**Mini quadcopter: product brief**

**Who and why**
- For children from 8 years and adult beginners flying in living rooms. They want to learn without broken furniture, cut fingers or a repair bill.
- The product is a palm-sized toy quadcopter with guarded propellers and obstacle sensing.

**Flying**
- Holds its height when the sticks are released.
- Turns away from obstacles ahead, behind, left and right, in daylit rooms.
- Flies 6 minutes on a charge, using about 8 W.
- Still climbs just before the low-battery landing.

**Size and mass**
- At most 100 mm wide, 95 mm long and 40 mm high.
- At most 40 g ready to fly.

**Handling and safety**
- Propellers guarded against walls and hands.
- Survives a 1 m fall onto a hard floor.
- The next flight does not have to wait for charging, and needs no tools.
- Motors cannot run while the battery charges.
- Our repair desk changes propellers, motors and electronics without soldering.
- EN 71-1 and EN IEC 62115.

**Must work with**
- Our existing 2.4 GHz handset.
- Our 5 V micro-USB B charging lead; full charge within 2 hours.
- One lithium cell, 3.7 V nominal.

**Look**
- The upper body is in the range's metallic blue.

**Volume and cost**
- 200,000 a year.
- A cheap product: cost decides between otherwise equal solutions.

**Shop and suppliers**
- We have a toolroom, plastics moulding, spraying and assembly lines. Regular suppliers cover sheet metal, turned parts, die castings, springs, rubber, foam, extrusions, textiles, circuit boards, motors, cells and packaging.

**Design reasoning**

**What a 31 g aircraft must do**

The brief allows 40 g, but small motors must lift it, so I set a budget of 31 g. Adding up the pieces with walls thick enough to fill brings my estimate to 33 g, so I judge lift on 33 g. A 1 m fall then carries 0.033 × 9.81 × 1 = 0.32 J. Six minutes at 8 W takes 0.8 Wh.

**Rotors, body and battery in one palm**

1. **Four direct-driven 31 mm propellers.** Larger, slower propellers on gears would need less power. Each guard adds about 5 mm to a propeller's diameter, so the 95 mm length allows 42 mm propellers at most. Their guards would then touch and leave a free circle of only about 23 mm for the body. With axes at x ±27 and y ±24 mm and guards 36.2 mm across, that circle is 36 mm. Direct drive also saves four gear pairs and their bearings.

2. **One moulding carries everything.** Separate arms and guards would need joints at every corner, where a fall loads them most. The frame therefore combines tub, deck, guard rings, struts, motor tubes and legs. It is PP, which bends in a fall and is light: the estimated 6.6 g would be 6.6 × 1.05 / 0.905 = 7.7 g in ABS.

3. **A removable pack, low in the belly.** A fixed cell with a charging port is cheaper, but it grounds the toy for an hour or more after six minutes' flight. The pack slides in from the tail. Its USB socket is in its front face, so it can only charge outside the aircraft, where it cannot run the motors.

**Getting enough lift from small brushed motors**

4. **Motor.** I choose a 6 × 15 mm coreless motor: 59,000 rpm unloaded, 1.7 mN m stalled, 0.5 mN m rated.
   - A propeller gives an estimated 13 g at 37,500 rpm and needs 0.54 mN m.
   - With 3.7 V at its terminals the motor gives 1.7 × (1 − 37,500/59,000) = 0.62 mN m.
   - Hover at 31,300 rpm needs 0.54 × (31.3/37.5)² = 0.38 mN m, inside the rating. Full throttle on a full cell slightly exceeds the rating, so it is for short bursts.
   - There is no reducer. The motor's own bushes carry the propeller.

5. **Cell.** A 300 mAh pouch holds 3.7 × 0.3 = 1.11 Wh. Hover takes an estimated 2.5 A, or 9.3 W. Six minutes then uses 0.25 Ah, 83% of the cell.

6. **Motor seat.** The 6.0 mm can presses between four ribs set to 5.8 mm, down to stops. The tube continues below as the leg. Its windows reach 2.9 mm above the can's lower end and let air to it. The can stands 4.7 mm out of the tube, so it can be pulled out.

**Keeping propellers off the room**

7. **Ring and cage.** The blade tips run about 1.5 mm inside the ring. A separate PA6 cage closes the top, 3.5 mm above the propeller's hub. Moulded in one with the ring, it would trap the propeller. Three screws from below hold it, and keys in the ring place it before they are driven.

**Seeing walls and holding height**

8. **Infrared instead of ultrasound.** Ultrasonic transducers about 10 mm across would not suit a wing edge that rises 3.4 mm above the seam. Four 3 mm receivers look out at nose, tail and wing tips. One 5 mm emitter under the nose serves them all. It sends 38 kHz bursts, which the receivers separate from daylight. Opaque potting stops its light inside the body. A 1 mm cap over its back passes a hard landing into the frame.

9. **Height.** A pressure sensor on the flight board sits under open-cell foam, which keeps draughts and light off it.

**One flight board, leads with plugs**

10. **Flight board.** One 0.8 mm board lies over the pack on two pins and two screws. It carries controller, radio, motor transistors, sensors and a 31 mm quarter-wave aerial.

11. **Leads.** Two 0.6 mm leads per motor turn in the hollow leg, climb a slit, run under the inboard arm and enter the tub. The plug, 3.2 × 1.3 mm, passes the 1.8 mm slit on edge, so motors are changed with their plugs on. The emitter's plug is one pitch wider and fits no motor socket.

12. **Fault current.** Full power takes about 4.3 A; four stalled motors could draw up to 4 × 3 = 12 A, less as the cell's voltage sags. A 6.8 A protection switch of ordinary tolerance could open anywhere from 4.7 to 8.7 A, and the upper end exceeds the connector's 7 A and the cell's 25 × 0.3 = 7.5 A. The pack's switch must therefore read the current over a 5 milliohm resistor and open at 5.8 A ± 15%, so between 4.9 and 6.7 A: above full power and below both ratings. This isn't in the model yet, whose switch still opens at 6.8 A. The controller also cuts all motors when one is blocked.

**How each piece is made at 200,000 a year**

- **Frame:** injection moulded PP, drawn along the motor axes, with one slide for the battery bay. Faces where steel shuts on steel lean 3°.
- **Canopy:** injection moulded ABS, sprayed blue. PP would need a primer to hold paint. The power button is a tongue of the same piece.
- **Cages and propellers:** injection moulded PA6, tough in thin sections.
- **Battery tray and lid:** injection moulded PP, which suits the snap hooks and sprung catch.
- **Foam pieces:** die cut. **Eye sleeves:** cut from PVC tube.
- **Boards:** etched, placed and reflowed FR4.
- **Bought:** motors, cell, receivers, emitter, connectors, switch, aerial and eighteen 1.2 × 4 mm tapping screws, one size throughout.

**Assembly, and the way back for repair**

1. Solder the through-hole parts to the flight board; fit foam and eye sleeves.
2. Feed each motor's plug down its tube and out of the slit, then press in the motor.
3. Press in the emitter from below, plug first.
4. Lower the board onto its pins, drive two screws, push in five plugs and check the motors' directions.
5. Press on the canopy. One boss enters a cup and the diagonal one a slot, so they locate it without fighting. Drive four screws from below.
6. Press on the propellers; fit the cages with twelve screws.
7. Join cell, cushion and charge board, solder the three leads, lay them in the tray and snap on the lid.
8. Slide in the pack, calibrate and test the hover.

A propeller change needs only its cage off. A motor change also needs the canopy off. The board lifts out once pack and canopy are off and it is unplugged and unscrewed.

**Check against the brief**

- **Size:** met, 90.2 × 84.2 × 34.3 mm.
- **Mass:** to be weighed. I estimate 31 to 33 g as drawn, which leaves 7 g or a little more for finger grilles and the stronger motors and cell they call for.
- **6 minutes:** to be tested; it needs 83% of the cell.
- **8 W:** missed on estimate, 9.3 W in hover. Larger propellers would cut it, but need gears and take the body's room. Is 9.3 W, or somewhat more behind closer guards, acceptable to you if the six minutes hold?
- **Climb before landing:** to be tested. I estimate 40 g of lift at 3.7 V, or 40/33 = 1.2 times the weight. That is slim, as the motors are small and cheap. When motor and cell are sized again for the finger grilles, the lift at landing voltage must be worked out anew.
- **Guarding:** met against walls. Missed against fingers: from above, the gaps between spokes grow from about 11 mm at the knee to about 16 mm at the rim, and the underside is open between the struts. More spokes would cost lift and mass. Still, before release the cage and the frame's underside need grilles too fine for a child's finger to reach the blades, and motor, cell and battery connector must be sized again for the lift these take, with the protection switch set anew between full power's current and the ratings. The model doesn't have these changes yet: it lacks the finger grilles and still has the present motors, cell, battery connector and protection switch.
- **Obstacles on four sides, in daylight:** to be tested. The emitter faces down, so walls get only the edge of its wide beam. How much light returns from a wall must be worked out before release; if it is too little, emitters must look outward beside the receivers.
- **Height hold and handset link:** to be tested.
- **1 m fall:** to be tested.
- **No wait for charging, no tools:** the pack changes by hand, but the need is met only with a second, charged pack. The model has one; another must be added to the box and the costing.
- **No motors while charging:** met.
- **Repair without soldering:** met for propellers, motors and flight board. The charge board is soldered to its cell, so a faulty pack is exchanged whole.
- **Micro-USB B and one 3.7 V cell:** met.
- **Charge within 2 hours:** to be tested. At 0.3 A it takes 1 hour plus the final taper.
- **Standards:** to be tested; the finger gaps are the main risk.
- **Metallic blue:** to be tested; the blue paint must still be matched to the range.
- **Volume:** the processes suit it, but capacity isn't shown. Mould cavities, cycle times and line hours must be worked out, for 800,000 cages and as many propellers a year among the rest. **Cost:** not costed.

design.py (build123d, millimetres) builds the pieces and their assembly, and ends with product, the parts list, where each made piece names the folder of its shop programs. Its other words: bodies: what moves as one, the first standing still; joins: how the copies of a body hold; joints: a tree, each at 0 in the pose drawn; followers: pushed along until they touch; cables: drawn only; order: each copy with the way it comes from, and how far; show: about six seconds of the product at work; limbs: a latch, tab or flap that bends as part of its piece; yearly: how many are made in a year; spec: the ratings, loads, sizes and flows of such a product; drives: what moves each axis; balances: it walks, flies, swims or balances. Part 1 of 2:

FILE: design.py
"""Mini quadcopter with guarded propellers and infrared obstacle sensing. The nose points to -y, the feet stand on z = 0."""

import functools
from math import atan2, cos, degrees, radians, sin, tan

from build123d import *


# Rotor pattern
ROTOR_X, ROTOR_Y = 27, 24
CORNERS = [(-1, -1), (1, -1), (1, 1), (-1, 1)]  # front left, front right, rear right, rear left
DRAFT = 1
SHUT_LEAN = 3  # draft of the faces on which a mould's halves go on to shut on each other

# Coreless motor 6 x 15
MOTOR_D, MOTOR_L, MOTOR_TOP = 6, 15, 21.7
SHAFT_D, SHAFT_OUT = 0.8, 4.5
MOTOR_NOSE_D, MOTOR_NOSE_H, MOTOR_CAP_IN = 2.2, 0.5, 0.4
WIRE_D, WIRE_SPREAD = 0.6, 1.2  # AWG 28

# Tapping screw 1.2 x 4 with a pan head
SCREW_D, SCREW_L, HEAD_D, HEAD_H = 1.2, 4, 2.3, 1
PILOT_D, CLEAR_D, TIP_ROOM = 0.95, 1.25, 0.55
BOSS_D = 2.8

# Guard ring; angles are those of the front left corner, anticlockwise from +x
WALL = 0.9
RING_R, RING_IN, RING_BOTTOM, RING_TOP = 18.1, 17.2, 21.6, 25.4
RING_LEAN_OUT, RING_LEAN_IN = 6.5, 6
RING_MID = 17.6
RING_BACK_END = 3.5  # how far past the rotor the ring is backed by the deck
LUG_R, LUG_D, LUG_SEAT, LUG_START = 18.8, 2.4, 23, 90
RING_LUG_D = 2.7
KEY_W = 2  # the cage's lugs key into notches in the ring
ARM_ANGLE, VANE_ANGLES = 30, (150, 270)
VANE_W, VANE_T, VANE_TILT, VANE_ROUND = 4, 0.95, 27, 0.25
VANE_ROOT, VANE_TIP = (3.3, 15), (18.4, 18.5)  # radius and height of the middle line
TAB_FLARE = 1.2
ARM_W, ARM_H, ARM_SLOPE, ARM_END = 4.6, 2.6, 13, 18.7
ARM_ROOT = (3.2, 16.6)  # radius and height of the top face
CHANNEL_W, CHANNEL_END = 2.8, 18.35
NIP_R, NIP_D, NIP_PROUD = 9, 1.6, 0.5  # two studs under the arm that pinch the pair of leads
NIP_GAP = 2 * WIRE_D - 0.2
NOTCH_Z, NOTCH_W, NOTCH_BESIDE = 14, 2, 0.95  # window in the tub's wall that passes a motor's plug on edge

# Motor tube, which is also the leg
TUBE_D, TUBE_TOP, TUBE_BOTTOM = 8.8, 17, 0.7
TUBE_BORE = MOTOR_D - 0.2  # over four straight crush ribs, which the slit lets spring; between them the wall keeps clear of the can
LIP_ANGLE = 23  # the ribs stand between the windows: one at each vane, and one this far to each side of the slit
RIB_CREST, TUBE_RIB_CREST = 0.25, 0.15  # width of a crush rib at its mouth; the long ones in the motor tubes start narrower
FOOT_D, FOOT_H = 5.8, 1.5
WINDOW_W, WINDOW_TOP = 3.1, 9.6
SLIT_W = 1.8  # passes a motor's plug on edge
STOP_R = 2.2  # ribs under the motor
POST_R, POST_W, POST_TOP = 4.6, 1.4, 17.7

# Deck and canopy outline: nose to tail on the +x side; the rings bite into it
DECK_Z, SEAM_Z = 19.5, 22.5
DECK_TOP = DECK_Z + WALL
HALF_LENGTH, WING_X = 33.2, 25.4
PLAN = [(2.4, -HALF_LENGTH), (5, -32.5), (9.6, -23.5), (WING_X, -8), (WING_X, 8), (9.6, 24.6), (7.4, 31.5), (4.2, HALF_LENGTH)]

# Tub: outline under the deck and at the belly
BELLY_Z, FLOOR = 5.2, 1
TUB_WALL, TUB_END = 0.8, 20.2
BELLY_HALF, BAY_OUT, BAY_START, TUB_ROUND = 13.2, 11.2, 14.8, 3
TUB_TOP = [(4.9, -31.8), (8.7, -24.5), (8.7, -19.1), (BELLY_HALF, -11.3), (BELLY_HALF, 11.3), (BAY_OUT, BAY_START), (BAY_OUT, TUB_END)]
TUB_BOTTOM = [(4.6, -23.9), (8.1, -20), (8.5, -19), (BELLY_HALF - 0.2, -11.2), (BELLY_HALF - 0.2, 11.2), (BAY_OUT - 0.2, BAY_START - 0.1), (BAY_OUT - 0.2, TUB_END)]
CHIN_Y, CHIN_RISE = -14.6, 19  # the belly rises toward the nose from here
HOLD_END = 15  # the tub is open upward as far as this
BAY_HALF, BAY_ROOF, BAY_LEAD = 9.8, 19.35, 0.4
RAIL_IN, RAIL_OUT, RAIL_FRONT, RAIL_Y = 8, 9.2, -13.6, 9.9  # rails that hold the pack down from the roof to the header, tied to the walls as far as RAIL_Y
GUIDE_H, GUIDE_RAMP = 2, (0.9, 3.5)  # side guides under the rails, and their lead-in
NAIL_NOTCH, BELLY_OPENING = (11, 3), (10, 22)  # to reach the pack's ridge; to cool the cell and save weight
LEDGE_X, LEDGE_Y = 6.2, -19.6  # ribs that carry the board beside the switch
RELIEF_W, RELIEF_L, LIGHT_X = 2.2, 4.4, 13.9  # windows in the deck for clipped legs and lights, which also vent the pressure sensor

# Canopy: y, crown, half width and step of the ridge, crease x and z, foot of the flank x and z
CANOPY_WALL, CANOPY_GAP, CANOPY_ROUND = 0.9, 0.25, 0.4
CANOPY_ROWS = [
    (-34, 24.9, 4.7, 1.2, 5.8, 22.9, 6.8, 21.6),
    (-30, 27.1, 4.6, 1.1, 6.2, 25.1, 7.6, 23.3),
    (-24, 29.7, 4.5, 0.8, 7.0, 27.8, 9.0, 25.2),
    (-17, 32.0, 4.4, 0.5, 7.8, 30.1, 10.4, 26.6),
    (-9, 33.6, 4.3, 0.25, 8.2, 31.6, 11.5, 26.9),
    (0, 34.3, 4.2, 0.1, 8.3, 32.3, 11.9, 26.9),
    (9, 33.8, 4.2, 0.1, 8.2, 31.7, 11.4, 26.9),
    (17, 32.0, 4.2, 0.1, 8.0, 29.9, 10.3, 26.6),
    (25, 29.3, 4.2, 0.1, 7.7, 27.3, 9.4, 25.1),
    (34.5, 24.9, 4.2, 0.1, 7.4, 23.5, 8.8, 21.9),
]
CAMBER, BLEND_W, BLEND_H = 0.25, 2.6, 1
WING_TOP = CANOPY_ROWS[5][7] - BLEND_H
BUTTON_Y, BUTTON_Z, BUTTON_D, BUTTON_TILT = -14, 33, 6.2, 11
BUTTON_NECK, BUTTON_ROOT, BUTTON_SLOT = 3.8, -9, 0.5
NECK_WALL = 0.72
BUTTON_POST_D, BUTTON_GAP = 1.6, 0.15  # the post stands clear of the switch until it is pressed
CANOPY_SCREWS = [(sx * 19.2, sy * 3.9) for sx, sy in CORNERS]
CUP_D, CUP_H, CUP_BORE, CUP_LEAD = 4.4, 1.4, BOSS_D - 0.2, 0.25  # a cup on the deck, whose three crush ribs centre and grip the canopy's front left boss
CUP_SLOT_L = 3.2  # an open slot that points at the cup grips the rear right boss; the other two stand free on the deck
CANOPY_CLEAR_D, CANOPY_CLEAR_L = 1.5, 1.8  # ISO 273 coarse, and slotted in the wing that is far from the cup

# Sensor eyes: place on the outer face, and the turn that points -y outward
EYES = [(0, -HALF_LENGTH, 0), (WING_X, 0, 90), (0, HALF_LENGTH, 180), (-WING_X, 0, 270)]
NOSE_EYE_RISE, BROW = 0.6, 1  # the nose eye sits above the seam, under a brow
SLEEVE_D, SLEEVE_BORE, SLEEVE_L, EYE_D = 4, 3, 4.4, 2.9
SADDLE_IN, SADDLE_W, SADDLE_T = 3.25, 6, 1.15
LEG_PITCH, LEG_D, EYE_LEGS_IN = 1.27, 0.45, 9.7  # T-1 package with three legs
EMITTER_Y, EMITTER_D, EMITTER_TIP, EMITTER_L = -21.5, 5, 2.5, 8.6  # T-1 3/4 package without a flange
EMITTER_BACK = EMITTER_TIP + EMITTER_L
EMITTER_PITCH, EMITTER_TAILS = 2.54, 2.5  # clipped legs
BOOT_SIZE, BOOT_TAPER = (4.5, 1.5), 7  # black potting over its back and legs fills the collar's slot, and keeps its light off the receivers
COLLAR_D, COLLAR_BOTTOM = 7, 6.4
COLLAR_BORE = EMITTER_D - 0.2  # over three crush ribs
COLLAR_CAP, COLLAR_SLOT = 1, (4.7, 1.7)  # the cap takes a hard landing into the frame; its slot passes the plug

# Cage; heights are from the ring's top
CAGE_RIM_H, CAGE_H, LUG_TOP = 1.2, 7.6, 1.3
CAGE_HUB_D, CAGE_HUB_BORE = 10.1, 8.4
SPOKES, SPOKE_W, SPOKE_H, KNEE_R = 6, 0.8, 0.9, 11.7
SPOKE_BLEND, KNEE_ROUND, LUG_ROUND = 0.7, 2, 0.3

# Propeller; heights are from the hub's underside. Rows: radius, sweep, height, width in plan, pitch angle
PROP_Z, HUB_D, HUB_H, HUB_WALL, HUB_BOSS = 22.3, 5.7, 6.3, 0.7, 2.2
PROP_BORE, PROP_FLATS = SHAFT_D + 0.06, SHAFT_D - 0.08  # three flats in the bore grip the shaft
BOSS_LIFT = 0.4  # keeps the boss off the motor's nose
BLADES, BLADE_EDGE, BLADE_T, BLADE_CAMBER = 3, 0.5, 0.7, 0.05
BLADE_ROWS = [(1.6, 0, 3.2, 4, 43), (4, 0, 2.9, 6.2, 34), (7, -0.1, 2.5, 7, 27), (10.5, -0.5, 2, 5.8, 23), (13.2, -0.9, 1.7, 4.4, 20), (14.6, -1.1, 1.55, 3.4, 19), (15.3, -1.2, 1.5, 2.2, 18)]
BLADE_STARTS = (30, 30, 90, 90)

# Flight board and what stands on it
BOARD_Z, BOARD_T = 21, 0.8
BOARD_TOP = BOARD_Z + BOARD_T
BOARD_X, BOARD_Y, BOARD_BITE = 16.8, 24.6, 19.8  # half sizes, and how far it keeps from the rotor axes
BOARD_NOTCH_AT, BOARD_NOTCH_R = 19.3, 2.2  # where the motor leads come up
BOARD_SCREWS = [(14.2, 4.4), (-14.2, -4.4)]
BOARD_PINS = [(14.2, -4.4), (-14.2, 4.4)]
PIN_D, PIN_HOLE = 1.2, 1.3
LEG_HOLE, TAIL_OUT = 0.7, 1.2
SWITCH_Y, SWITCH_SIZE, SWITCH_H = -16, (3, 2.5, 1.2), 1.6
PLUNGER_D, PLUNGER_H, SWITCH_TRAVEL = 1.5, 0.6, 0.15
SOCKET_X, SOCKET_Y, EMITTER_SOCKET = 3.2, 11.6, (3.9, -20.5, 0)
SOCKET_SIZE, SOCKET_MOUTH, SOCKET_PITCH = (4.2, 4.5, 1.4), 2.5, 1.2  # Molex Pico-EZmate, two pins; the plug is pressed in from above
SOCKET_FLOOR, PLUG_SIZE, PLUG_NECK = 0.25, (3.2, 3.9, 1.3), (2.4, 0.7)
MOTOR_PINS, EMITTER_PINS = 2, 3  # the emitter's plug is a pitch wider, with its middle way empty, and fits no motor socket
HEADER_X, HEADER_SIZE, HEADER_PITCH, HEADER_PIN, HEADER_HOLE = 4.5, (5.4, 3, 5.3), 2.5, 0.8, 1
AERIAL_AT, AERIAL_D, AERIAL_HOLE, AERIAL_RISE, AERIAL_L, AERIAL_TURN = (4.8, 22), 0.6, 0.8, 4.7, 27, 246
BAROMETER_AT = (-7.4, 0)
FOAM_SIZE, FOAM_WINDOW, FOAM_T, FOAM_CORNER = (6, 5.6), (3, 2.6), 1.5, 0.5

# Battery pack, measured from the middle of the tray's underside
PACK_W, PACK_L, PACK_H, PACK_WALL = 19, 36, 12.9, 0.75
PACK_Y, PACK_Z = 4, BELLY_Z + FLOOR
PACK_DRAFT, PACK_LEAD = 0.5, 0.3
CELL_SIZE, CELL_TAPED, CELL_Y = (17, 30, 7), (15, 2, 4), -1.8  # body and taped lead end; the tray takes a cell that is 2 longer
CELL_TOP, SWELL_ROOM, CUSHION_SIZE, CUSHION_Y = PACK_WALL + CELL_SIZE[2], 1.15, (14, 21, 1.5), -5.8
CELL_LEADS = [("red", 1, 6.5), ("black", 1, -6.5), ("yellow", 0.6, 4.3)]  # colour, diameter and x of plus, minus and the thermistor's lead
CELL_PAD_Y = 2.8
CHARGER_W, CHARGER_FRONT, CHARGER_REAR = 17.3, -17.2, 5
CHARGER_Z = CELL_TOP + SWELL_ROOM
CHARGER_TOP, LID_Z = CHARGER_Z + BOARD_T, PACK_H - PACK_WALL
EAR_Y, SEAT_Y, EAR_L = 1.5, 14, 3  # the board's ears and the lid's tabs sit in notches of the side walls
JACK_SIZE = (5.4, 6, 2.45)  # battery socket
USB_X, USB_SIZE, USB_FLANGE, USB_OVERHANG = -3.9, (7.5, 5, 2.45), (8, 0.5, 2.95), 0.7  # micro-USB B receptacle, Molex 47346
GATE_ROOM = 0.5  # the lid ends so far inside the tray's front face, which keeps its gate's vestige off the battery header
LAMP_AT, LAMP_WINDOW = (0.6, 2.8), (3, 3)  # the charge lights show through the lid
HOOK_Y, HOOK_L, HOOK_TOP, HOOK_H, HOOK_OUT = (-8, 8), 3, 11.3, 1.4, 0.6
LATCH_END, LATCH_W, LATCH_H, LATCH_IN = 15.3, 6, 1.05, 30  # a square catch, 0.75 deep in the roof, with a ramp going in
OVERTRAVEL = 0.3  # the pack goes so far past its catch before its ridge stops it, for the catch's swing and the lid's play in the tray
TONGUE_ROOT, TONGUE_W, TONGUE_SLOT, TONGUE_DIP = 6.5, 8, 0.6, 1.65
TAB_KNEE, TAB_FOOT, TAB_END, TAB_Z = 19, 20.7, 23.5, 6.9  # the tongue ends in a tab, which a finger presses down to free the pack
HEADER_GAP = OVERTRAVEL + 0.3  # pushed home, the pack is still clear of the header
HEADER_Y = PACK_Y - PACK_L / 2 - HEADER_GAP - HEADER_SIZE[1] / 2
CONTACT_Z = PACK_Z + CHARGER_TOP + JACK_SIZE[2] / 2

BELOW = (Align.CENTER, Align.CENTER, Align.MAX)
ABOVE = (Align.CENTER, Align.CENTER, Align.MIN)


def slope(angle):
    return tan(radians(angle))


def pair(x, y, pitch, turn=0):
    """Two points, pitch apart along x as turned."""
    return [(x + side * pitch / 2 * cos(radians(turn)), y + side * pitch / 2 * sin(radians(turn))) for side in (-1, 1)]


def outline(half, z, inset=0, radius=0):
    """A polygon that is symmetric about x = 0, from the points of its +x side; radius rounds its four widest corners."""
    with BuildSketch(Plane.XY.offset(z)) as sketch:
        Polygon(*half, *[(-x, y) for x, y in reversed(half)], align=None)
        if inset:
            offset(amount=-inset, kind=Kind.INTERSECTION)
        if radius:
            columns = sketch.vertices().group_by(Axis.X)
            fillet(columns[0] + columns[-1], radius - inset)
    return sketch.sketch


def across(radius, points, rounding=0):
    """A polygon of (y, z) points in the plane x = radius."""
    with BuildSketch(Plane.YZ.offset(radius)) as sketch:
        with BuildLine():
            Polyline(*points, close=True)
        make_face()
        if rounding:
            fillet(sketch.vertices(), rounding)
    return sketch.sketch


def turned(points, angle=360):
    """A solid of revolution about z from (r, z) points."""
    with BuildPart() as solid:
        with BuildSketch(Plane.XZ):
            with BuildLine():
                Polyline(*points, close=True)
            make_face()
        revolve(axis=Axis.Z, revolution_arc=angle)
    return solid.part


def four_corners(corner):
    """The front left corner's solid, given about its rotor axis, at all four rotors."""
    left = Pos(-ROTOR_X, -ROTOR_Y) * corner
    right = left.mirror(Plane.YZ)
    return [left, right, right.mirror(Plane.XZ), left.mirror(Plane.XZ)]


EYE_PLACES = [Location((x, y, SEAM_Z + NOSE_EYE_RISE * (turn == 0)), (0, 0, turn)) for x, y, turn in EYES]
EYE_FEET = [(x - EYE_LEGS_IN * sin(radians(turn)), y + EYE_LEGS_IN * cos(radians(turn)), turn) for x, y, turn in EYES]


def eye_bores(skirt=0):
    """The seats of the four sleeves; with skirt, they run straight down by so much."""
    with BuildPart() as bore:
        with BuildSketch(Plane.XZ.offset(0.6)):
            Circle(SLEEVE_D / 2)
            if skirt:
                Rectangle(SLEEVE_D, skirt, align=(Align.CENTER, Align.MAX))
        extrude(amount=-0.7 - SLEEVE_L)
    return [place * bore.part for place in EYE_PLACES]


# Frame


def ring_inside(z):
    return RING_IN - (RING_TOP - z) * slope(RING_LEAN_IN)


def ring_outside(z):
    return RING_R - (RING_TOP - z) * slope(RING_LEAN_OUT)


def cone(radius_at, z0, z1=RING_TOP):
    return turned([(0, z0), (radius_at(z0), z0), (radius_at(z1), z1), (0, z1)])


def arm_top(radius):
    return ARM_ROOT[1] + (radius - ARM_ROOT[0]) * slope(ARM_SLOPE)


def along_arm(r0, r1, width, below, above):
    """A bar under the arm's sloping top face: it reaches from below to above, measured from that face."""
    with BuildPart() as bar:
        loft([across(r, [(-width / 2, arm_top(r) + below), (width / 2, arm_top(r) + below), (width / 2, arm_top(r) + above), (-width / 2, arm_top(r) + above)]) for r in (r0, r1)])
    return Rot(0, 0, ARM_ANGLE) * bar.part


def along_vane(width, below, above, rounding=0):
    """A tilted bar along +x that reaches from below to above, measured from the vane's middle face."""
    rise = width / 2 * slope(VANE_TILT)
    with BuildPart() as bar:
        loft([across(r, [(-width / 2, z - rise + below), (width / 2, z + rise + below), (width / 2, z + rise + above), (-width / 2, z - rise + above)], rounding) for r, z in (VANE_ROOT, VANE_TIP)])
    return bar.part


def vane_tab():
    """The tab under the ring from which a vane hangs, along +x and still too thick."""
    half, rise = VANE_W / 2 - 0.05, VANE_W / 2 * slope(VANE_TILT)
    middle, neck = VANE_TIP[1] - 0.4, RING_BOTTOM - TAB_FLARE
    with BuildPart() as tab:
        with BuildSketch(Plane.YZ.offset(RING_IN - 2)):
            with BuildLine():
                Polyline((-half - 0.2, neck), (-half, middle - rise), (half, middle + rise), (half + 0.1, neck))
                RadiusArc((half + 0.1, neck), (half + TAB_FLARE, RING_BOTTOM), 1.3 * TAB_FLARE)
                Line((half + TAB_FLARE, RING_BOTTOM), (-half - TAB_FLARE, RING_BOTTOM))
                RadiusArc((-half - TAB_FLARE, RING_BOTTOM), (-half - 0.2, neck), 1.3 * TAB_FLARE)
            make_face()
        extrude(amount=3)
    return tab.part


def guard_ring():
    """The front left ring with its two vanes. Toward the body it reaches down to the deck."""
    lean = (SEAM_Z - DECK_Z) * slope(DRAFT)
    with BuildPart() as quarter:
        with BuildSketch(Plane.XY.offset(DECK_Z)):
            with Locations((ROTOR_X - WING_X + lean, lean - RING_BACK_END)):
                Rectangle(ROTOR_X, ROTOR_X, align=Align.MIN)
        extrude(amount=RING_TOP - DECK_Z, taper=-DRAFT)
    with BuildPart() as skin:
        add(turned([(0, DECK_Z), (RING_R + 0.12, DECK_Z), (RING_R + 0.02, RING_TOP), (0, RING_TOP)]))
        add(quarter.part, mode=Mode.INTERSECT)
        add(cone(ring_outside, 0))
    with BuildPart() as ring:
        with Locations((0, 0, RING_BOTTOM)):
            Cylinder(LUG_R, RING_TOP - RING_BOTTOM, align=ABOVE)
        add(quarter.part)
        add([Rot(0, 0, angle) * vane_tab() for angle in VANE_ANGLES])
        add(cone(ring_inside, 0), mode=Mode.SUBTRACT)
        add([Rot(0, 0, angle) * along_vane(VANE_W, -VANE_T / 2, VANE_T / 2, VANE_ROUND) for angle in VANE_ANGLES])
        add(skin.part, mode=Mode.INTERSECT)
    return ring.part


def wire_notch():
    """The gap in the tub's wall through which a motor's plug and leads come in. Below the deck its outer face leans toward the rotor."""
    lean = (DECK_Z - NOTCH_Z) * slope(SHUT_LEAN)
    with BuildPart() as notch:
        for z, out in ((NOTCH_Z, 0), (DECK_Z, lean), (RING_TOP, lean + (RING_TOP - DECK_Z) * slope(0.6 * DRAFT))):
            grow = (z - NOTCH_Z) * slope(DRAFT)
            with BuildSketch(Plane.XY.offset(z)):
                with Locations((CHANNEL_END - out, NOTCH_BESIDE)):
                    Rectangle(NOTCH_W + out + grow, NOTCH_W + 2 * grow, align=(Align.MIN, Align.CENTER))
        loft(ruled=True)
    return Rot(0, 0, ARM_ANGLE) * notch.part


def leg_openings():
    """Three windows and the slit for the leads, out through the motor tube and open toward the floor."""
    windows = [(LUG_START + 120 * k, WINDOW_W, WINDOW_TOP, DRAFT) for k in range(3)]
    slit = (ARM_ANGLE, SLIT_W, arm_top(TUBE_D / 2) - WALL - 0.1, 0.6 * DRAFT)
    openings = []
    for angle, width, top, draft in [*windows, slit]:
        flare = top * slope(draft)
        with BuildPart() as part:
            with BuildSketch(Plane.YZ.offset(TUBE_D / 2 + 0.2)) as sketch:
                Polygon((-width / 2 - flare / 2, 0), (width / 2 + flare / 2, 0), (width / 2 - flare / 2, top), (-width / 2 + flare / 2, top), align=None)
                fillet(sketch.vertices().group_by(Axis.Y)[-1], width / 4)
            extrude(amount=0.8 - TUBE_D / 2)
        openings.append(Rot(0, 0, angle) * part.part)
    return openings


def crush_ribs(grip, bottom, mouth, angles=(90, 210, 330), width=RIB_CREST, draft=DRAFT, floor=None):
    """A rib at each angle: straight crests on the diameter grip, drafted flanks and a lead-in at the mouth. With floor, it runs on down to there, its crest drafted too."""
    way = 1 if mouth > bottom else -1
    root = width + 2 * abs(mouth - bottom) * slope(draft)
    rows = [(bottom - 0.5 * way, 0, root), (mouth - 0.7 * way, 0, width), (mouth - 0.1 * way, 0.65, 0.8 * width)]
    if floor:
        rows.insert(0, (floor - 0.5, (floor - bottom) * slope(draft), root))
    sections = []
    for z, back, crest in rows:
        with BuildSketch(Plane.XY.offset(z)) as sketch:
            x = grip / 2 + back
            Polygon((x, crest / 2), (x, -crest / 2), (x + 1, -crest / 2 - 0.75), (x + 1, crest / 2 + 0.75), align=None)
        sections.append(sketch.sketch)
    with BuildPart() as rib:
        loft(sections, ruled=True)
    return [Rot(0, 0, angle) * rib.part for angle in angles]


def ribbed_bore(plain, ribs):
    """A drafted bore with its crush ribs."""
    with BuildPart() as bore:
        add(plain)
        add(ribs, mode=Mode.SUBTRACT)
    return bore.part


def tube_cone():
    """The motor tube's bore without its ribs: a cone from the foot's rim. Above the windows it has plain draft, but along the slit it runs on to the mouth."""
    inside = lambda z: TUBE_D / 2 - WALL - (TUBE_TOP - z) * slope(DRAFT)
    wall = turned([(inside(0), 0), (TUBE_D, 0), (TUBE_D, RING_TOP), (inside(RING_TOP), RING_TOP)], 360 - 2 * LIP_ANGLE)
    with BuildPart() as bore:
        add(cone(lambda z: FOOT_D / 2 + (z - FOOT_H) * slope(SHUT_LEAN), FOOT_H, POST_TOP))
        add(Rot(0, 0, ARM_ANGLE + LIP_ANGLE) * wall, mode=Mode.SUBTRACT)
    return bore.part


def tube_bore():
    angles = (*VANE_ANGLES, ARM_ANGLE - LIP_ANGLE, ARM_ANGLE + LIP_ANGLE)
    return ribbed_bore(tube_cone(), crush_ribs(TUBE_BORE, MOTOR_TOP - MOTOR_L, TUBE_TOP, angles, width=TUBE_RIB_CREST, draft=0.8 * DRAFT, floor=FOOT_H))


def key_notches():
    with BuildPart() as notches:
        with BuildSketch(Plane.XY.offset(LUG_SEAT)):
            with PolarLocations(RING_MID, 3, LUG_START):
                Rectangle(2, KEY_W + 0.2)
            with PolarLocations(LUG_R, 3, LUG_START):
                Circle(RING_LUG_D / 2 + 0.05)
        extrude(amount=RING_TOP - LUG_SEAT)
    return notches.part


@functools.cache
def pod():
    """The front left guard ring with its struts and motor tube, about the rotor's axis."""
    tube_r = TUBE_D / 2
    foot_r = tube_r - (TUBE_TOP - TUBE_BOTTOM) * slope(DRAFT)
    with BuildPart() as part:
        add(guard_ring())
        # Lugs for the cage, each under a notch that takes the cage's key
        with BuildSketch(Plane.XY.offset(LUG_SEAT)):
            with PolarLocations(LUG_R, 3, LUG_START):
                Circle(RING_LUG_D / 2)
                Rectangle(LUG_R - RING_IN - 0.1, KEY_W + 0.2, align=(Align.MAX, Align.CENTER))
        extrude(amount=RING_BOTTOM - LUG_SEAT, taper=DRAFT)
        add(key_notches(), mode=Mode.SUBTRACT)
        with Locations((0, 0, LUG_SEAT)):
            with PolarLocations(LUG_R, 3, LUG_START):
                Hole(CLEAR_D / 2, LUG_SEAT - RING_BOTTOM)
        # Motor tube and struts
        add(turned([(0, TUBE_BOTTOM), (foot_r - 0.3, TUBE_BOTTOM), (foot_r, TUBE_BOTTOM + 0.3), (tube_r, TUBE_TOP), (0, TUBE_TOP)]))
        add(along_arm(ARM_ROOT[0], ARM_END, ARM_W, -ARM_H, 0))
        with Locations(*[Rot(0, 0, angle) for angle in VANE_ANGLES]):
            with Locations((POST_R - POST_W / 2, 0, VANE_ROOT[1])):
                Cylinder(POST_W / 2, POST_TOP - VANE_ROOT[1], align=ABOVE)
        add(along_arm(tube_r, ARM_END + 0.1, CHANNEL_W, -ARM_H - 0.5, -WALL), mode=Mode.SUBTRACT)
        with BuildSketch(Plane.XY.offset(arm_top(NIP_R) - WALL / 2).rotated((0, 0, ARM_ANGLE))):
            with Locations(*pair(NIP_R, 0, NIP_GAP + NIP_D, 90)):
                Circle(NIP_D / 2)
        extrude(amount=WALL / 2 - ARM_H - NIP_PROUD)
        add(tube_bore(), mode=Mode.SUBTRACT)
        add(leg_openings(), mode=Mode.SUBTRACT)
        add(turned([(0, 0), (FOOT_D / 2 - 0.3, 0), (FOOT_D / 2, 0.3), (FOOT_D / 2, FOOT_H), (0, FOOT_H)]))
        with BuildSketch(Plane.XY.offset(FOOT_H)):
            for angle in VANE_ANGLES:
                with PolarLocations(STOP_R, 1, angle):
                    Rectangle(1.5, 1.1, align=(Align.MIN, Align.CENTER))
        extrude(amount=MOTOR_TOP - MOTOR_L - FOOT_H, taper=DRAFT)
    return part.part


def chin(lift=0):
    """What is cut from under the nose."""
    with BuildPart() as wedge:
        with Locations(Location((0, CHIN_Y, BELLY_Z + lift), (-CHIN_RISE, 0, 0))):
            Box(40, 40, 10, align=BELOW)
    return wedge.part


def tub(wall=0):
    """The tub under the deck; with wall, the room in it, which runs up through the deck and ends at the battery bay."""
    with BuildPart() as part:
        loft([outline(TUB_BOTTOM, BELLY_Z, 1.05 * wall, TUB_ROUND), outline(TUB_TOP, DECK_Z, 1.05 * wall, TUB_ROUND)])
        add(chin(FLOOR * wall / TUB_WALL), mode=Mode.SUBTRACT)
        if wall:
            extrude(outline(TUB_TOP, DECK_Z, 1.05 * wall, TUB_ROUND), amount=DECK_TOP - DECK_Z, taper=-DRAFT)
            split(bisect_by=Plane.XY.offset(BELLY_Z + FLOOR * wall / TUB_WALL))
            split(bisect_by=Plane((0, HOLD_END, BELLY_Z), z_dir=(0, -1, slope(DRAFT))))
    return part.part


def bay():
    """The battery's tunnel under the tail with its flared mouth, drawn by a slide."""
    sections = []
    for y, flare in ((HOLD_END - 0.5, 0), (TUB_END - 1, 0), (TUB_END + 0.5, 1.5 * BAY_LEAD)):
        grow = (y - HOLD_END + 0.5) * slope(0.6 * DRAFT)
        with BuildSketch(Plane.XZ.offset(-y)) as sketch:
            with Locations((0, PACK_Z - grow - flare / 2)):
                Rectangle(2 * (BAY_HALF + grow + flare), BAY_ROOF - PACK_Z + 2 * grow + flare / 2, align=(Align.CENTER, Align.MIN))
        sections.append(sketch.sketch)
    with BuildPart() as part:
        loft(sections, ruled=True)
    return part.part


def rail_prism(reach, rear, top):
    """The +x rail's outline, out to x = reach and back to y = rear, from the belly up to top. Its free sides lean; the one along the wall has plain draft."""
    plan = [(RAIL_IN, RAIL_FRONT), (RAIL_OUT, RAIL_FRONT), (RAIL_OUT, -RAIL_Y), (BELLY_HALF, -RAIL_Y), (BELLY_HALF, RAIL_Y), (RAIL_OUT, RAIL_Y), (RAIL_OUT, rear), (RAIL_IN, rear)]
    with BuildPart() as prism:
        with BuildSketch(Plane.XY.offset(BELLY_Z)):
            Polygon(*plan, align=None)
            offset(amount=(BAY_ROOF - BELLY_Z) * slope(SHUT_LEAN), kind=Kind.INTERSECTION)
        extrude(amount=top - BELLY_Z, taper=SHUT_LEAN)
        split(bisect_by=Plane((reach, 0, BAY_ROOF), z_dir=(-1, 0, -slope(0.6 * DRAFT))))
    return prism.part


def rails():
    """Both rails, still solid down to the floor; behind, only their tops reach on into the bay's roof."""
    with BuildPart() as part:
        add(rail_prism(BELLY_HALF - TUB_WALL + 0.15, HOLD_END + 0.5, DECK_TOP))
        with Locations((0, HOLD_END, BAY_ROOF)):
            Box(2 * BELLY_HALF, 2, BAY_ROOF, align=BELOW, mode=Mode.SUBTRACT)
        mirror(about=Plane.YZ)
    return part.part


def under_rails():
    """The rooms under both rails, open through the floor."""
    room = rail_prism(BELLY_HALF - TUB_WALL - 0.3, HOLD_END - 0.4, BAY_ROOF)
    return [room, room.mirror(Plane.YZ)]


def guides():
    """A rib under each rail, along which the pack's side runs."""
    flare, run = GUIDE_RAMP
    with BuildPart() as ribs:
        with BuildSketch(Plane.XY.offset(BAY_ROOF)):
            Polygon((BAY_HALF, -RAIL_Y), (BAY_HALF + WALL, -RAIL_Y), (BAY_HALF + WALL, RAIL_Y - run), (BAY_HALF + flare + WALL, RAIL_Y), (BAY_HALF + flare, RAIL_Y), (BAY_HALF, RAIL_Y - run), align=None)
            mirror(about=Plane.YZ)
        extrude(amount=GUIDE_H, dir=(0, 0, -1))
    return ribs.part


def latch_window():
    with BuildPart() as hole:
        with Locations((0, PACK_Y + LATCH_END + 0.1, BAY_ROOF - 0.1)):
            Box(LATCH_W + 1, 2.6, 2 * WALL, align=(Align.CENTER, Align.MAX, Align.MIN))
    return hole.part


def emitter_bore():
    narrow = EMITTER_D / 2 + 0.08
    wide = narrow + (EMITTER_BACK - COLLAR_BOTTOM) * slope(DRAFT)
    profile = [(0, BELLY_Z), (wide, BELLY_Z), (wide, COLLAR_BOTTOM), (narrow, EMITTER_BACK), (0, EMITTER_BACK)]
    return Pos(0, EMITTER_Y) * ribbed_bore(turned(profile), crush_ribs(COLLAR_BORE, EMITTER_BACK, COLLAR_BOTTOM))


def cup_wall():
    """Foot, lead-in and mouth of the wall round a canopy boss, as (r, z)."""
    r = BOSS_D / 2 + 0.04
    return [(r, 0), (r + 0.02, CUP_H - CUP_LEAD), (r + CUP_LEAD, CUP_H)]


def cup():
    with BuildPart() as part:
        Cylinder(CUP_D / 2, CUP_H, align=ABOVE)
        add(ribbed_bore(turned([(0, 0), *cup_wall(), (0, CUP_H)]), crush_ribs(CUP_BORE, 0, CUP_H)), mode=Mode.SUBTRACT)
    return part.part


def cup_slot():
    """Two walls along x with a crush rib each: they grip a boss across the slot and leave it free along it."""
    with BuildPart() as room:
        extrude(across(0, [*cup_wall(), *[(-r, z) for r, z in reversed(cup_wall())]]), amount=CUP_SLOT_L, both=True)
        add(crush_ribs(CUP_BORE, 0, CUP_H, (90, 270)), mode=Mode.SUBTRACT)
    with BuildPart() as part:
        Box(CUP_SLOT_L, CUP_D, CUP_H, align=ABOVE)
        add(room.part, mode=Mode.SUBTRACT)
    return part.part


def saddles(way):
    """The ribs that hold the four eye sleeves, reaching up (1) or down (-1) from the seam."""
    with BuildPart() as rib:
        with BuildSketch():
            with Locations((0, SADDLE_IN)):
                Rectangle(SADDLE_W, SADDLE_T, align=(Align.CENTER, Align.MIN))
        extrude(amount=7, dir=(0, 0, way), taper=-DRAFT)
    return [Location((x, y, SEAM_Z), (0, 0, turn)) * rib.part for x, y, turn in EYES]


BOARD_PILOT = BOARD_TOP - SCREW_L - TIP_ROOM


@functools.cache
def make_frame():
    with BuildPart() as bulk:
        extrude(outline(PLAN, DECK_Z, WALL / 2), amount=SEAM_Z - DECK_Z)
        add(tub(TUB_WALL / 2))
    with BuildPart() as ledges:
        with BuildSketch(Plane.XY.offset(BOARD_Z)):
            with GridLocations(2 * LEDGE_X + 2.2, 0, 2, 1):
                with Locations((0, LEDGE_Y)):
                    Rectangle(2.2, WALL)
        extrude(amount=BELLY_Z - BOARD_Z, taper=-0.7 * DRAFT)
        add(bulk.part, mode=Mode.INTERSECT)
    with BuildPart() as frame:
        # Deck with its rim
        extrude(outline(PLAN, SEAM_Z), amount=DECK_Z - SEAM_Z, taper=DRAFT)
        extrude(outline(PLAN, DECK_TOP, WALL + 0.05), amount=SEAM_Z - DECK_TOP, taper=-DRAFT, mode=Mode.SUBTRACT)
        with GridLocations(2 * ROTOR_X, 2 * ROTOR_Y, 2, 2):
            Cylinder(RING_MID, 2 * RING_TOP, mode=Mode.SUBTRACT)
        with Locations((0, BAY_START, DECK_Z)):
            Box(2 * BAY_OUT, TUB_END - BAY_START, DECK_TOP - DECK_Z, align=(Align.CENTER, Align.MIN, Align.MIN))
        # Rings, struts and legs
        add(four_corners(pod()))
        # Tub with the ways for the motor leads; battery bay with its rails, guides and latch window; openings in the floor
        add(tub())
        add(four_corners(wire_notch()), mode=Mode.SUBTRACT)
        add(tub(TUB_WALL), mode=Mode.SUBTRACT)
        add(rails())
        add(under_rails(), mode=Mode.SUBTRACT)
        add(bay(), mode=Mode.SUBTRACT)
        add(guides())
        add(latch_window(), mode=Mode.SUBTRACT)
        with BuildSketch(Plane.XY.offset(BELLY_Z)):
            RectangleRounded(*BELLY_OPENING, 2)
            with Locations((0, TUB_END)):
                RectangleRounded(NAIL_NOTCH[0], 2 * NAIL_NOTCH[1], 2)
        extrude(amount=FLOOR, mode=Mode.SUBTRACT)
        # Windows in the deck under the board's soldered legs and lights
        with BuildSketch(Plane.XY.offset(DECK_Z)):
            with Locations(EYE_FEET[2][:2]):
                RectangleRounded(RELIEF_L, RELIEF_W, 0.6)
            with GridLocations(LIGHT_X + EYE_FEET[1][0] + 0.5, 0, 2, 1):
                RectangleRounded(EYE_FEET[1][0] - LIGHT_X + RELIEF_W - 0.5, RELIEF_L, 0.6)
            with Locations(AERIAL_AT):
                Circle(RELIEF_W / 2)
        extrude(amount=WALL, mode=Mode.SUBTRACT)
        # Collar of the emitter, shut by a cap
        collar_top = EMITTER_BACK + COLLAR_CAP
        add(Pos(0, EMITTER_Y) * turned([(0, COLLAR_BOTTOM), (COLLAR_D / 2, COLLAR_BOTTOM), (COLLAR_D / 2, COLLAR_BOTTOM + 2.4), (COLLAR_D / 2 - 0.1, collar_top), (0, collar_top)]))
        add(emitter_bore(), mode=Mode.SUBTRACT)
        with BuildSketch(Plane.XY.offset(EMITTER_BACK)):
            with Locations((0, EMITTER_Y)):
                RectangleRounded(*COLLAR_SLOT, 0.3)
        extrude(amount=COLLAR_CAP, mode=Mode.SUBTRACT)
        # Seats of the eyes
        add([rib & bulk.part for rib in saddles(-1)])
        add(eye_bores(), mode=Mode.SUBTRACT)
        # Ribs and posts for the board
        add(ledges.part)
        with BuildSketch(Plane.XY.offset(BOARD_Z)):
            with Locations(*BOARD_SCREWS, *BOARD_PINS):
                Circle(BOSS_D / 2)
        extrude(amount=DECK_TOP - BOARD_Z, taper=-DRAFT)
        with BuildSketch(Plane.XY.offset(DECK_Z)):
            with Locations(*BOARD_SCREWS):
                Circle(BOSS_D / 2 + 0.05)
        extrude(amount=BOARD_PILOT - 0.75 - DECK_Z, taper=DRAFT)
        with Locations(*[(x, y, BOARD_Z) for x, y in BOARD_SCREWS]):
            Cone(PILOT_D / 2 - 0.02, PILOT_D / 2 + 0.025, BOARD_Z - BOARD_PILOT, align=BELOW, mode=Mode.SUBTRACT)
        with Locations(*[(x, y, BOARD_Z) for x, y in BOARD_PINS]):
            Cylinder(PIN_D / 2, BOARD_T, align=ABOVE)
        with Locations(*[(x, y, BOARD_TOP) for x, y in BOARD_PINS]):
            Cone(PIN_D / 2, PIN_D / 2 - 0.25, 0.4, align=ABOVE)
        # Cup and slot that locate the canopy, and the holes for its screws
        near, far = CANOPY_SCREWS[::2]
        add(Pos(*near, DECK_TOP) * cup())
        add(Pos(*far, DECK_TOP) * Rot(0, 0, degrees(atan2(far[1] - near[1], far[0] - near[0]))) * cup_slot())
        with BuildSketch(Plane.XY.offset(DECK_Z)):
            with Locations(*[(x, y) for x, y in CANOPY_SCREWS if x < 0]):
                Circle(CANOPY_CLEAR_D / 2)
            with Locations(*[(x, y) for x, y in CANOPY_SCREWS if x > 0]):
                SlotOverall(CANOPY_CLEAR_L, CANOPY_CLEAR_D)
        extrude(amount=WALL, mode=Mode.SUBTRACT)
    return frame.part


# Canopy


def canopy_section(row, wall):
    y, crown, ridge, step, crease_x, crease_z, foot_x, foot_z = row
    drop = 1.08 * wall
    edge = (ridge, crown - CAMBER)
    shoulder = (ridge + 0.3 - 0.3 * wall, crown - CAMBER - step - drop)
    crease = (crease_x - 0.55 * wall, crease_z - 0.9 * wall)
    foot = (foot_x - 0.75 * wall, foot_z - 0.7 * wall)
    wing = (foot_x + BLEND_W - 0.2 * wall, foot_z - BLEND_H - 1.15 * wall)
    bulged = lambda a, b, k: ((a[0] + b[0]) / 2 + k * (a[1] - b[1]), (a[1] + b[1]) / 2 + k * (b[0] - a[0]))
    with BuildSketch(Plane.XZ.offset(-y)) as sketch:
        with BuildLine():
            top = shoulder if wall else edge
            if not wall:
                Line(edge, shoulder)
            ThreePointArc(shoulder, bulged(shoulder, crease, 0.03), crease)
            ThreePointArc(crease, bulged(crease, foot, 0.06), foot)
            ThreePointArc(foot, bulged(foot, wing, -0.1), wing)
            Polyline(wing, (ROTOR_X, wing[1]), (ROTOR_X, DECK_Z - 2))
            mirror(about=Plane.YZ)
            ThreePointArc(top, (0, crown - (drop + 0.6 * step if wall else 0)), (-top[0], top[1]))
            Line((ROTOR_X, DECK_Z - 2), (-ROTOR_X, DECK_Z - 2))
        make_face()
    return sketch.sketch


@functools.cache
def canopy_body(wall=0):
    """The canopy as a solid; with wall, the room under it."""
    with BuildPart() as plan:
        with BuildSketch(Plane.XY.offset(SEAM_Z)):
            add(outline(PLAN, 0, 1.15 * wall))
            with GridLocations(2 * ROTOR_X, 2 * ROTOR_Y, 2, 2):
                Circle(RING_R + CANOPY_GAP + 1.15 * wall, mode=Mode.SUBTRACT)
        extrude(amount=13, taper=DRAFT)
    with BuildPart() as body:
        loft([canopy_section(row, wall) for row in CANOPY_ROWS])
        add(plan.part, mode=Mode.INTERSECT)
        if not wall:
            wings = [edge for edge in body.edges() if abs(edge.center().X) > WING_X - 0.2 and edge.center().Z > WING_TOP - 0.2]
            fillet(wings, CANOPY_ROUND)
            nose = [edge for edge in body.edges() if all(v.Y < 0.9 - HALF_LENGTH and v.Z > SEAM_Z + 2.3 for v in edge.vertices())]
            fillet(nose, CANOPY_ROUND)
            tail = [edge for edge in body.edges() if all(v.Y > HALF_LENGTH - 2 and v.Z > SEAM_Z + 0.5 for v in edge.vertices())]
            fillet(tail, CANOPY_ROUND)
    return body.part


BUTTON_FACE = Plane((0, BUTTON_Y, BUTTON_Z), x_dir=(1, 0, 0), z_dir=(0, -sin(radians(BUTTON_TILT)), cos(radians(BUTTON_TILT))))


def button_slot():
    """The cut round the button that leaves it on a springy neck."""
    with BuildPart() as slot:
        with BuildSketch(Plane.XY.offset(BUTTON_Z - 3.5)):
            with Locations((0, BUTTON_Y)):
                Circle(BUTTON_D / 2 + BUTTON_SLOT)
                Rectangle(BUTTON_NECK + 2 * BUTTON_SLOT, BUTTON_ROOT - BUTTON_Y, align=(Align.CENTER, Align.MIN))
                Circle(BUTTON_D / 2, mode=Mode.SUBTRACT)
                Rectangle(BUTTON_NECK, BUTTON_ROOT - BUTTON_Y, align=(Align.CENTER, Align.MIN), mode=Mode.SUBTRACT)
            with Locations(*pair(0, BUTTON_ROOT, BUTTON_NECK + BUTTON_SLOT)):
                Circle(BUTTON_SLOT / 2)
        extrude(amount=5)
    return slot.part


@functools.cache
def make_canopy():
    post_tip = BOARD_TOP + SWITCH_H + BUTTON_GAP
    with BuildPart() as neck_relief:  # thins the button's neck and the shell behind it, so that they spring
        with Locations((0, BUTTON_ROOT, BUTTON_Z)):
            Box(BUTTON_NECK + BUTTON_SLOT, 7, 6)
        add(canopy_body(NECK_WALL), mode=Mode.INTERSECT)
    with BuildPart() as canopy:
        add(canopy_body())
        with BuildSketch(Plane.XZ.offset(HALF_LENGTH - 0.1)):  # brow over the nose eye
            with Locations((0, SEAM_Z + NOSE_EYE_RISE)):
                Circle(SLEEVE_D / 2 + BROW)
            with Locations((0, SEAM_Z + 2)):
                Rectangle(2 * SLEEVE_D, SLEEVE_D, align=(Align.CENTER, Align.MIN), mode=Mode.INTERSECT)
        extrude(amount=-2)
        add(canopy_body(CANOPY_WALL), mode=Mode.SUBTRACT)
        add([rib & canopy_body(CANOPY_WALL / 2) for rib in saddles(1)])
        add(neck_relief.part, mode=Mode.SUBTRACT)
        # Screw bosses under the wings; the straight ends of two are the pilots that enter the frame's cup and slot
        boss_r, pilot_r, high = BOSS_D / 2, PILOT_D / 2, WING_TOP - CANOPY_WALL / 2 - DECK_TOP
        with Locations(*[(x, y, DECK_TOP) for x, y in CANOPY_SCREWS]):
            add(turned([(0, 0), (boss_r - CUP_LEAD, 0), (boss_r, CUP_LEAD), (boss_r, CUP_H), (boss_r + (high - CUP_H) * slope(DRAFT), high), (0, high)]))
            add(turned([(0, 0), (pilot_r + 0.15, 0), (pilot_r, 0.25), (pilot_r, high - 0.65 * CANOPY_WALL), (0, high - 0.65 * CANOPY_WALL)]), mode=Mode.SUBTRACT)
        # Power button: a raised pad with the standby sign sunk into it
        with BuildSketch(BUTTON_FACE):
            Circle(BUTTON_D / 2 - 0.1)
        extrude(amount=0.8, dir=(0, 0, -1))
        with BuildSketch(BUTTON_FACE):
            Circle(2.2)
            Circle(1.7, mode=Mode.SUBTRACT)
            Rectangle(1.8, 3, align=(Align.CENTER, Align.MIN), mode=Mode.SUBTRACT)
            with Locations((0, 1.4)):
                SlotOverall(2.6, 0.5, rotation=90)
        extrude(amount=0.15, dir=(0, 0, -1), mode=Mode.SUBTRACT)
        with BuildSketch(Plane.XY.offset(post_tip)):  # post down to the switch
            with Locations((0, SWITCH_Y)):
                Circle(BUTTON_POST_D / 2)
        extrude(amount=BUTTON_Z - 1.2 - post_tip, taper=-DRAFT)
        add(button_slot(), mode=Mode.SUBTRACT)
        add(eye_bores(SLEEVE_D / 2), mode=Mode.SUBTRACT)
    return canopy.part


# Cage


def spoke_line(depth):
    """Hub end, knee, middle of the bow and foot of a spoke, at that depth under its top."""
    return [(CAGE_HUB_BORE / 2 + 0.3, CAGE_H - depth), (KNEE_R - 0.3 * depth, CAGE_H - depth), (15.1 - 0.65 * depth, 5.2 - 0.75 * depth), (RING_R - 0.2 - 0.85 * depth - 0.2 * bool(depth), 2.2 - 0.35 * depth)]


@functools.cache
def make_cage():
    seat = LUG_SEAT - RING_TOP
    top, under = spoke_line(0), spoke_line(SPOKE_H)
    with BuildPart() as spoke:
        with BuildSketch(Plane.XZ) as side:
            with BuildLine():
                Polyline(under[1], under[0], top[0], top[1])
                ThreePointArc(*top[1:])
                Polyline(top[3], (top[3][0] + 0.05, 0.5), (RING_IN + 0.1, 0.5), under[3])
                ThreePointArc(*under[1:])
            make_face()
            fillet(side.vertices().sort_by_distance(top[1])[0], KNEE_ROUND)
            fillet(side.vertices().sort_by_distance(under[1])[0], KNEE_ROUND - SPOKE_H)
        extrude(amount=SPOKE_W / 2, both=True)
        with BuildSketch(Plane.YZ.offset(RING_IN + 0.1)):  # blends into the rim
            with Locations((0, CAGE_RIM_H - 0.3)):
                Rectangle(SPOKE_W + 2 * SPOKE_BLEND, SPOKE_BLEND + 0.3, align=(Align.CENTER, Align.MIN))
            with Locations(*pair(0, CAGE_RIM_H + SPOKE_BLEND, SPOKE_W + 2 * SPOKE_BLEND)):
                Circle(SPOKE_BLEND, mode=Mode.SUBTRACT)
        extrude(amount=0.55)
    with BuildPart() as lug:
        Cylinder(LUG_D / 2, LUG_TOP - seat, align=ABOVE)
        fillet(lug.edges().group_by(Axis.Z)[-1], LUG_ROUND)
        Box(LUG_R - RING_IN - 0.05, KEY_W, CAGE_RIM_H - seat, align=(Align.MAX, Align.CENTER, Align.MIN))
    with BuildPart() as cage:
        with BuildSketch(Plane.XZ) as section:
            with Locations((RING_IN, 0)):
                Rectangle(RING_R - RING_IN, CAGE_RIM_H, align=Align.MIN)
            fillet(section.vertices().group_by(Axis.Y)[-1].sort_by(Axis.X)[-1], 0.3)
        revolve(axis=Axis.Z)
        with BuildSketch(Plane.XY.offset(CAGE_H - SPOKE_H)) as hub:
            Circle(CAGE_HUB_D / 2)
            with PolarLocations(CAGE_HUB_D / 2, SPOKES):
                Rectangle(3, SPOKE_W)
            fillet([corner for corner in hub.vertices() if Vector(corner).length < CAGE_HUB_D / 2 + 0.1], SPOKE_BLEND)
            Circle(CAGE_HUB_BORE / 2, mode=Mode.SUBTRACT)
        extrude(amount=SPOKE_H)
        with PolarLocations(0, SPOKES):
            add(spoke.part)
        with Locations((0, 0, seat)):
            with PolarLocations(LUG_R, 3, LUG_START):
                add(lug.part)
                Cylinder(PILOT_D / 2, RING_BOTTOM + SCREW_L + TIP_ROOM - LUG_SEAT, align=ABOVE, mode=Mode.SUBTRACT)
    return cage.part


# Propellers


def blade_line(row, lift=0, camber=0, more=0):
    """Trailing edge, middle and leading edge of a blade's section, as (y, z)."""
    _, sweep, height, width, pitch = row
    half = width / 2 + more
    return [(sweep - half, height + lift - half * slope(pitch)), (sweep, height + lift + camber + BLADE_CAMBER * width), (sweep + half, height + lift + half * slope(pitch))]


def blade_section(row):
    crown = (BLADE_T / cos(radians(row[4])) - BLADE_EDGE) / 2
    back, face = blade_line(row, BLADE_EDGE / 2, crown), blade_line(row, -BLADE_EDGE / 2, -crown)
    with BuildSketch(Plane.YZ.offset(row[0])) as sketch:
        with BuildLine():
            Spline(*back)
            Line(back[2], face[2])
            Spline(*reversed(face))
            Line(face[0], back[0])
        make_face()
    return sketch.sketch


def hub_hollow():
    """The ring that cores the hub out, and the three-sided bore that grips the 0.8 mm shaft."""
    depth = HUB_H - 1.1
    lean = depth * slope(DRAFT)
    with BuildPart() as hollow:
        with BuildSketch():
            Circle(PROP_BORE / 2)
            RegularPolygon(PROP_FLATS / 2, 3, major_radius=False, mode=Mode.INTERSECT)
        extrude(amount=MOTOR_TOP + SHAFT_OUT - PROP_Z)
        add(turned([(0, 0), (HUB_D / 2 - HUB_WALL, 0), (HUB_D / 2 - HUB_WALL - lean, depth), (HUB_BOSS / 2, depth), (HUB_BOSS / 2 - lean, BOSS_LIFT), (PROP_BORE / 2 + 0.15, BOSS_LIFT), (0, BOSS_LIFT + 0.6)]))
    return hollow.part

@functools.cache
def make_propeller_a():
    """Turns anticlockwise, seen from above."""
    with BuildPart() as blade:
        loft([blade_section(row) for row in BLADE_ROWS])
    with BuildPart() as propeller:
        Cylinder(HUB_D / 2, HUB_H, align=ABOVE)
        fillet(propeller.edges().group_by(Axis.Z)[-1], 0.6)
        add(turned([(0.55, HUB_H), (0.8, HUB_H - 0.2), (1.6, HUB_H)]), mode=Mode.SUBTRACT)  # dish round the gate
        with PolarLocations(0, BLADES):
            add(blade.part)
        add(hub_hollow(), mode=Mode.SUBTRACT)
    return propeller.part


def make_propeller_b():
    """Turns clockwise."""
    with BuildPart() as propeller:
        add(make_propeller_a())
        mirror(about=Plane.XZ, mode=Mode.REPLACE)
    return propeller.part


# Boards


def on_arm(corner, radius, beside=0):
    """The plan point at that radius along a corner's arm, and beside it."""
    sx, sy = corner
    c, s = cos(radians(ARM_ANGLE)), sin(radians(ARM_ANGLE))
    return sx * (ROTOR_X - radius * c + beside * s), sy * (ROTOR_Y - radius * s - beside * c)


def eye_legs(x, y, turn):
    """Output, minus and plus of a receiver."""
    first, last = pair(x, y, 2 * LEG_PITCH, turn)
    return [first, (x, y), last]


# Each socket is turned whole, mouth toward its leads, so that pin 1 is plus on all of them
SOCKETS = [(sx * SOCKET_X, sy * SOCKET_Y, 90 * sx) for sx, sy in CORNERS]


def flight_board_outline():
    with BuildSketch() as sketch:
        Rectangle(2 * BOARD_X, 2 * BOARD_Y)
        with GridLocations(2 * ROTOR_X, 2 * ROTOR_Y, 2, 2):
            Circle(BOARD_BITE, mode=Mode.SUBTRACT)
        with Locations(*[on_arm(corner, BOARD_NOTCH_AT) for corner in CORNERS]):
            Circle(BOARD_NOTCH_R, mode=Mode.SUBTRACT)
    return sketch.sketch


def make_flight_board():
    holes = [
        (PIN_HOLE, BOARD_SCREWS + BOARD_PINS),
        (LEG_HOLE, [p for foot in EYE_FEET for p in eye_legs(*foot)]),
        (HEADER_HOLE, pair(HEADER_X, HEADER_Y, HEADER_PITCH)),
        (AERIAL_HOLE, [AERIAL_AT]),
    ]
    with BuildPart() as board:
        extrude(flight_board_outline(), amount=BOARD_T)
        for diameter, places in holes:
            with Locations(*places):
                Hole(diameter / 2)
    return board.part


def charge_board_outline():
    with BuildSketch() as sketch:
        with Locations((0, CHARGER_FRONT)):
            Rectangle(CHARGER_W, CHARGER_REAR - CHARGER_FRONT, align=(Align.CENTER, Align.MIN))
        fillet(sketch.vertices(), 0.7)
        with Locations((0, EAR_Y)):
            Rectangle(PACK_W, EAR_L)
        fillet([corner for corner in sketch.vertices() if abs(corner.Y - EAR_Y) < 0.6 * EAR_L and abs(corner.X) < CHARGER_W / 2 + 0.1], 0.5)
    return sketch.sketch


def make_charge_board():
    with BuildPart() as board:
        extrude(charge_board_outline(), amount=BOARD_T)
    return board.part


def make_sensor_collar():
    """Stands round the pressure sensor and carries the pad."""
    with BuildPart() as collar:
        with BuildSketch():
            RectangleRounded(*FOAM_SIZE, FOAM_CORNER)
            RectangleRounded(*FOAM_WINDOW, FOAM_CORNER, mode=Mode.SUBTRACT)
        extrude(amount=FOAM_T)
    return collar.part


def make_sensor_pad():
    """Open-cell foam that keeps draughts and light off the pressure sensor."""
    with BuildPart() as pad:
        with BuildSketch():
            RectangleRounded(*FOAM_SIZE, FOAM_CORNER)
        extrude(amount=FOAM_T)
    return pad.part


def make_eye_sleeve():
    """Narrows a receiver's view."""
    with BuildPart() as sleeve:
        Cylinder(SLEEVE_D / 2, SLEEVE_L, align=ABOVE)
        Hole(SLEEVE_BORE / 2)
    return sleeve.part


# Battery pack

PACK_IN_X, PACK_IN_Y = PACK_W / 2 - PACK_WALL, PACK_L / 2 - PACK_WALL
USB_DROP = (USB_FLANGE[2] - USB_SIZE[2]) / 2


def tray_body(wall=0):
    with BuildPart() as body:
        with BuildSketch(Plane.XY.offset(wall)):
            RectangleRounded(PACK_W - 2 * wall, PACK_L - 2 * wall, 1.4 - wall)
        extrude(amount=PACK_H - wall, taper=-PACK_DRAFT)
    return body.part


def hook_windows(side, reach=PACK_W / 2 + 0.5):
    with BuildPart() as windows:
        with Locations(*[(side * (PACK_IN_X - 0.3 + reach) / 2, y, HOOK_TOP + 0.15) for y in HOOK_Y]):
            Box(reach - PACK_IN_X + 0.3, HOOK_L + 0.6, HOOK_H + 0.4, align=BELOW)
    return windows.part


def rim_notches():
    """Gaps in the tray's walls, open toward the lid: two sockets in front, the tongue behind, the board's ears and the lid's tabs in the sides."""
    gaps = [  # middle, turn, width and floor
        ((HEADER_X, -PACK_IN_Y), 0, JACK_SIZE[0] + 0.3, CHARGER_TOP - 0.05),
        ((USB_X, -PACK_IN_Y), 0, USB_FLANGE[0] + 0.3, CHARGER_TOP - USB_DROP - 0.15),
        ((0, PACK_IN_Y), 0, TONGUE_W + 2 * TONGUE_SLOT, LID_Z - TONGUE_DIP),
        *[(at, 90, EAR_L + 0.4, CHARGER_Z) for at in pair(0, EAR_Y, 2 * PACK_IN_X)],
        *[(at, 90, EAR_L + 0.4, LID_Z) for at in pair(0, SEAT_Y, 2 * PACK_IN_X)],
    ]
    with BuildPart() as notches:
        for at, turn, width, floor in gaps:
            with BuildSketch(Plane.XY.offset(floor)):
                with Locations(at):
                    Rectangle(width, 3 * PACK_WALL, rotation=turn)
            extrude(amount=PACK_H - floor, taper=-SHUT_LEAN)
    return notches.part


def make_cell_cushion():
    """Adhesive on both faces: it holds the cell, keeps the board's bare underside off it, and gives 0.8 more as the cell swells."""
    with BuildPart() as pad:
        with BuildSketch():
            RectangleRounded(*CUSHION_SIZE[:2], FOAM_CORNER)
        extrude(amount=CUSHION_SIZE[2])
    return pad.part


def make_battery_tray():
    with BuildPart() as tray:
        add(tray_body())
        chamfer(tray.edges().group_by(Axis.Z)[0], PACK_LEAD)
        add(tray_body(PACK_WALL), mode=Mode.SUBTRACT)
        add(rim_notches(), mode=Mode.SUBTRACT)
        add([hook_windows(side) for side in (-1, 1)], mode=Mode.SUBTRACT)
        # Ridge for a fingernail, which also stops the pack against the tub
        with Locations((0, TUB_END - PACK_Y + OVERTRAVEL, PACK_LEAD)):
            Box(PACK_W - 3, 1.2, FLOOR + PACK_LEAD, align=(Align.CENTER, Align.MIN, Align.MAX))
    return tray.part


def tab_line(depth):
    """Knee, foot and end of the catch's tab as (y, z), at that depth under its top face."""
    return [(TAB_KNEE - 0.8 * depth, PACK_H - depth), (TAB_FOOT - 0.8 * depth, TAB_Z - depth), (TAB_END, TAB_Z - depth)]


def make_battery_lid():
    half = PACK_IN_X + 0.03
    with BuildPart() as lid:
        with BuildSketch(Plane.XY.offset(LID_Z)):
            RectangleRounded(2 * half, 2 * PACK_IN_Y, 0.7)
            with Locations((HEADER_X, -PACK_IN_Y)):  # closes the notch over the battery socket
                Rectangle(JACK_SIZE[0] + 0.1, 2 * (PACK_WALL - GATE_ROOM))
            with Locations((0, EAR_Y), (0, SEAT_Y)):
                Rectangle(PACK_W, EAR_L + 0.1)
            with Locations(LAMP_AT):
                RectangleRounded(*LAMP_WINDOW, 0.8, mode=Mode.SUBTRACT)
            with Locations((0, TONGUE_ROOT)):
                Rectangle(TONGUE_W + 2 * TONGUE_SLOT, PACK_L, align=(Align.CENTER, Align.MIN), mode=Mode.SUBTRACT)
        extrude(amount=PACK_WALL)
        # Skirts that hold the board down, with the hooks
        with Locations(*[(x, y, CHARGER_TOP) for x, y in pair(0, 0, 2 * half - PACK_WALL)]):
            Box(PACK_WALL, 2 * PACK_IN_Y - 3, LID_Z - CHARGER_TOP, align=ABOVE)
        with BuildSketch(*[Plane.XZ.offset(-y) for y in HOOK_Y]):
            Polygon((half, HOOK_TOP - HOOK_H), (half + HOOK_OUT, HOOK_TOP - 0.3), (half + HOOK_OUT, HOOK_TOP), (half, HOOK_TOP), align=None)
            mirror(about=Plane.YZ)
        extrude(amount=HOOK_L / 2, both=True)
        # Tongue with its tab, a lip for the fingernail, and the catch
        extrude(across(0, [(TONGUE_ROOT, PACK_H), *tab_line(0), *reversed(tab_line(PACK_WALL)), (TONGUE_ROOT, LID_Z)]), amount=TONGUE_W / 2, both=True)
        with Locations((0, TAB_END, TAB_Z)):
            Box(TONGUE_W, PACK_WALL, 0.4, align=(Align.CENTER, Align.MAX, Align.MIN))
        with BuildSketch(Plane.YZ):
            with Locations((LATCH_END, PACK_H)):
                Polygon((0, 0), (0, LATCH_H), (-0.5, LATCH_H), (-0.5 - LATCH_H / slope(LATCH_IN), 0), align=None)
        extrude(amount=LATCH_W / 2, both=True)
    return lid.part


# Bought parts


def make_motor_can():
    with BuildPart() as can:
        Cylinder(MOTOR_D / 2, MOTOR_L, align=BELOW)
        fillet(can.edges().group_by(Axis.Z)[-1], 0.4)
        Cylinder(MOTOR_NOSE_D / 2, MOTOR_NOSE_H, align=ABOVE)
        with Locations((0, 0, -MOTOR_L)):
            Cylinder(MOTOR_D / 2 - 0.5, MOTOR_CAP_IN, align=ABOVE, mode=Mode.SUBTRACT)
        with Locations((0, 0, MOTOR_NOSE_H)):
            Hole(SHAFT_D / 2 + 0.03, MOTOR_L - 1.5)
    return can.part
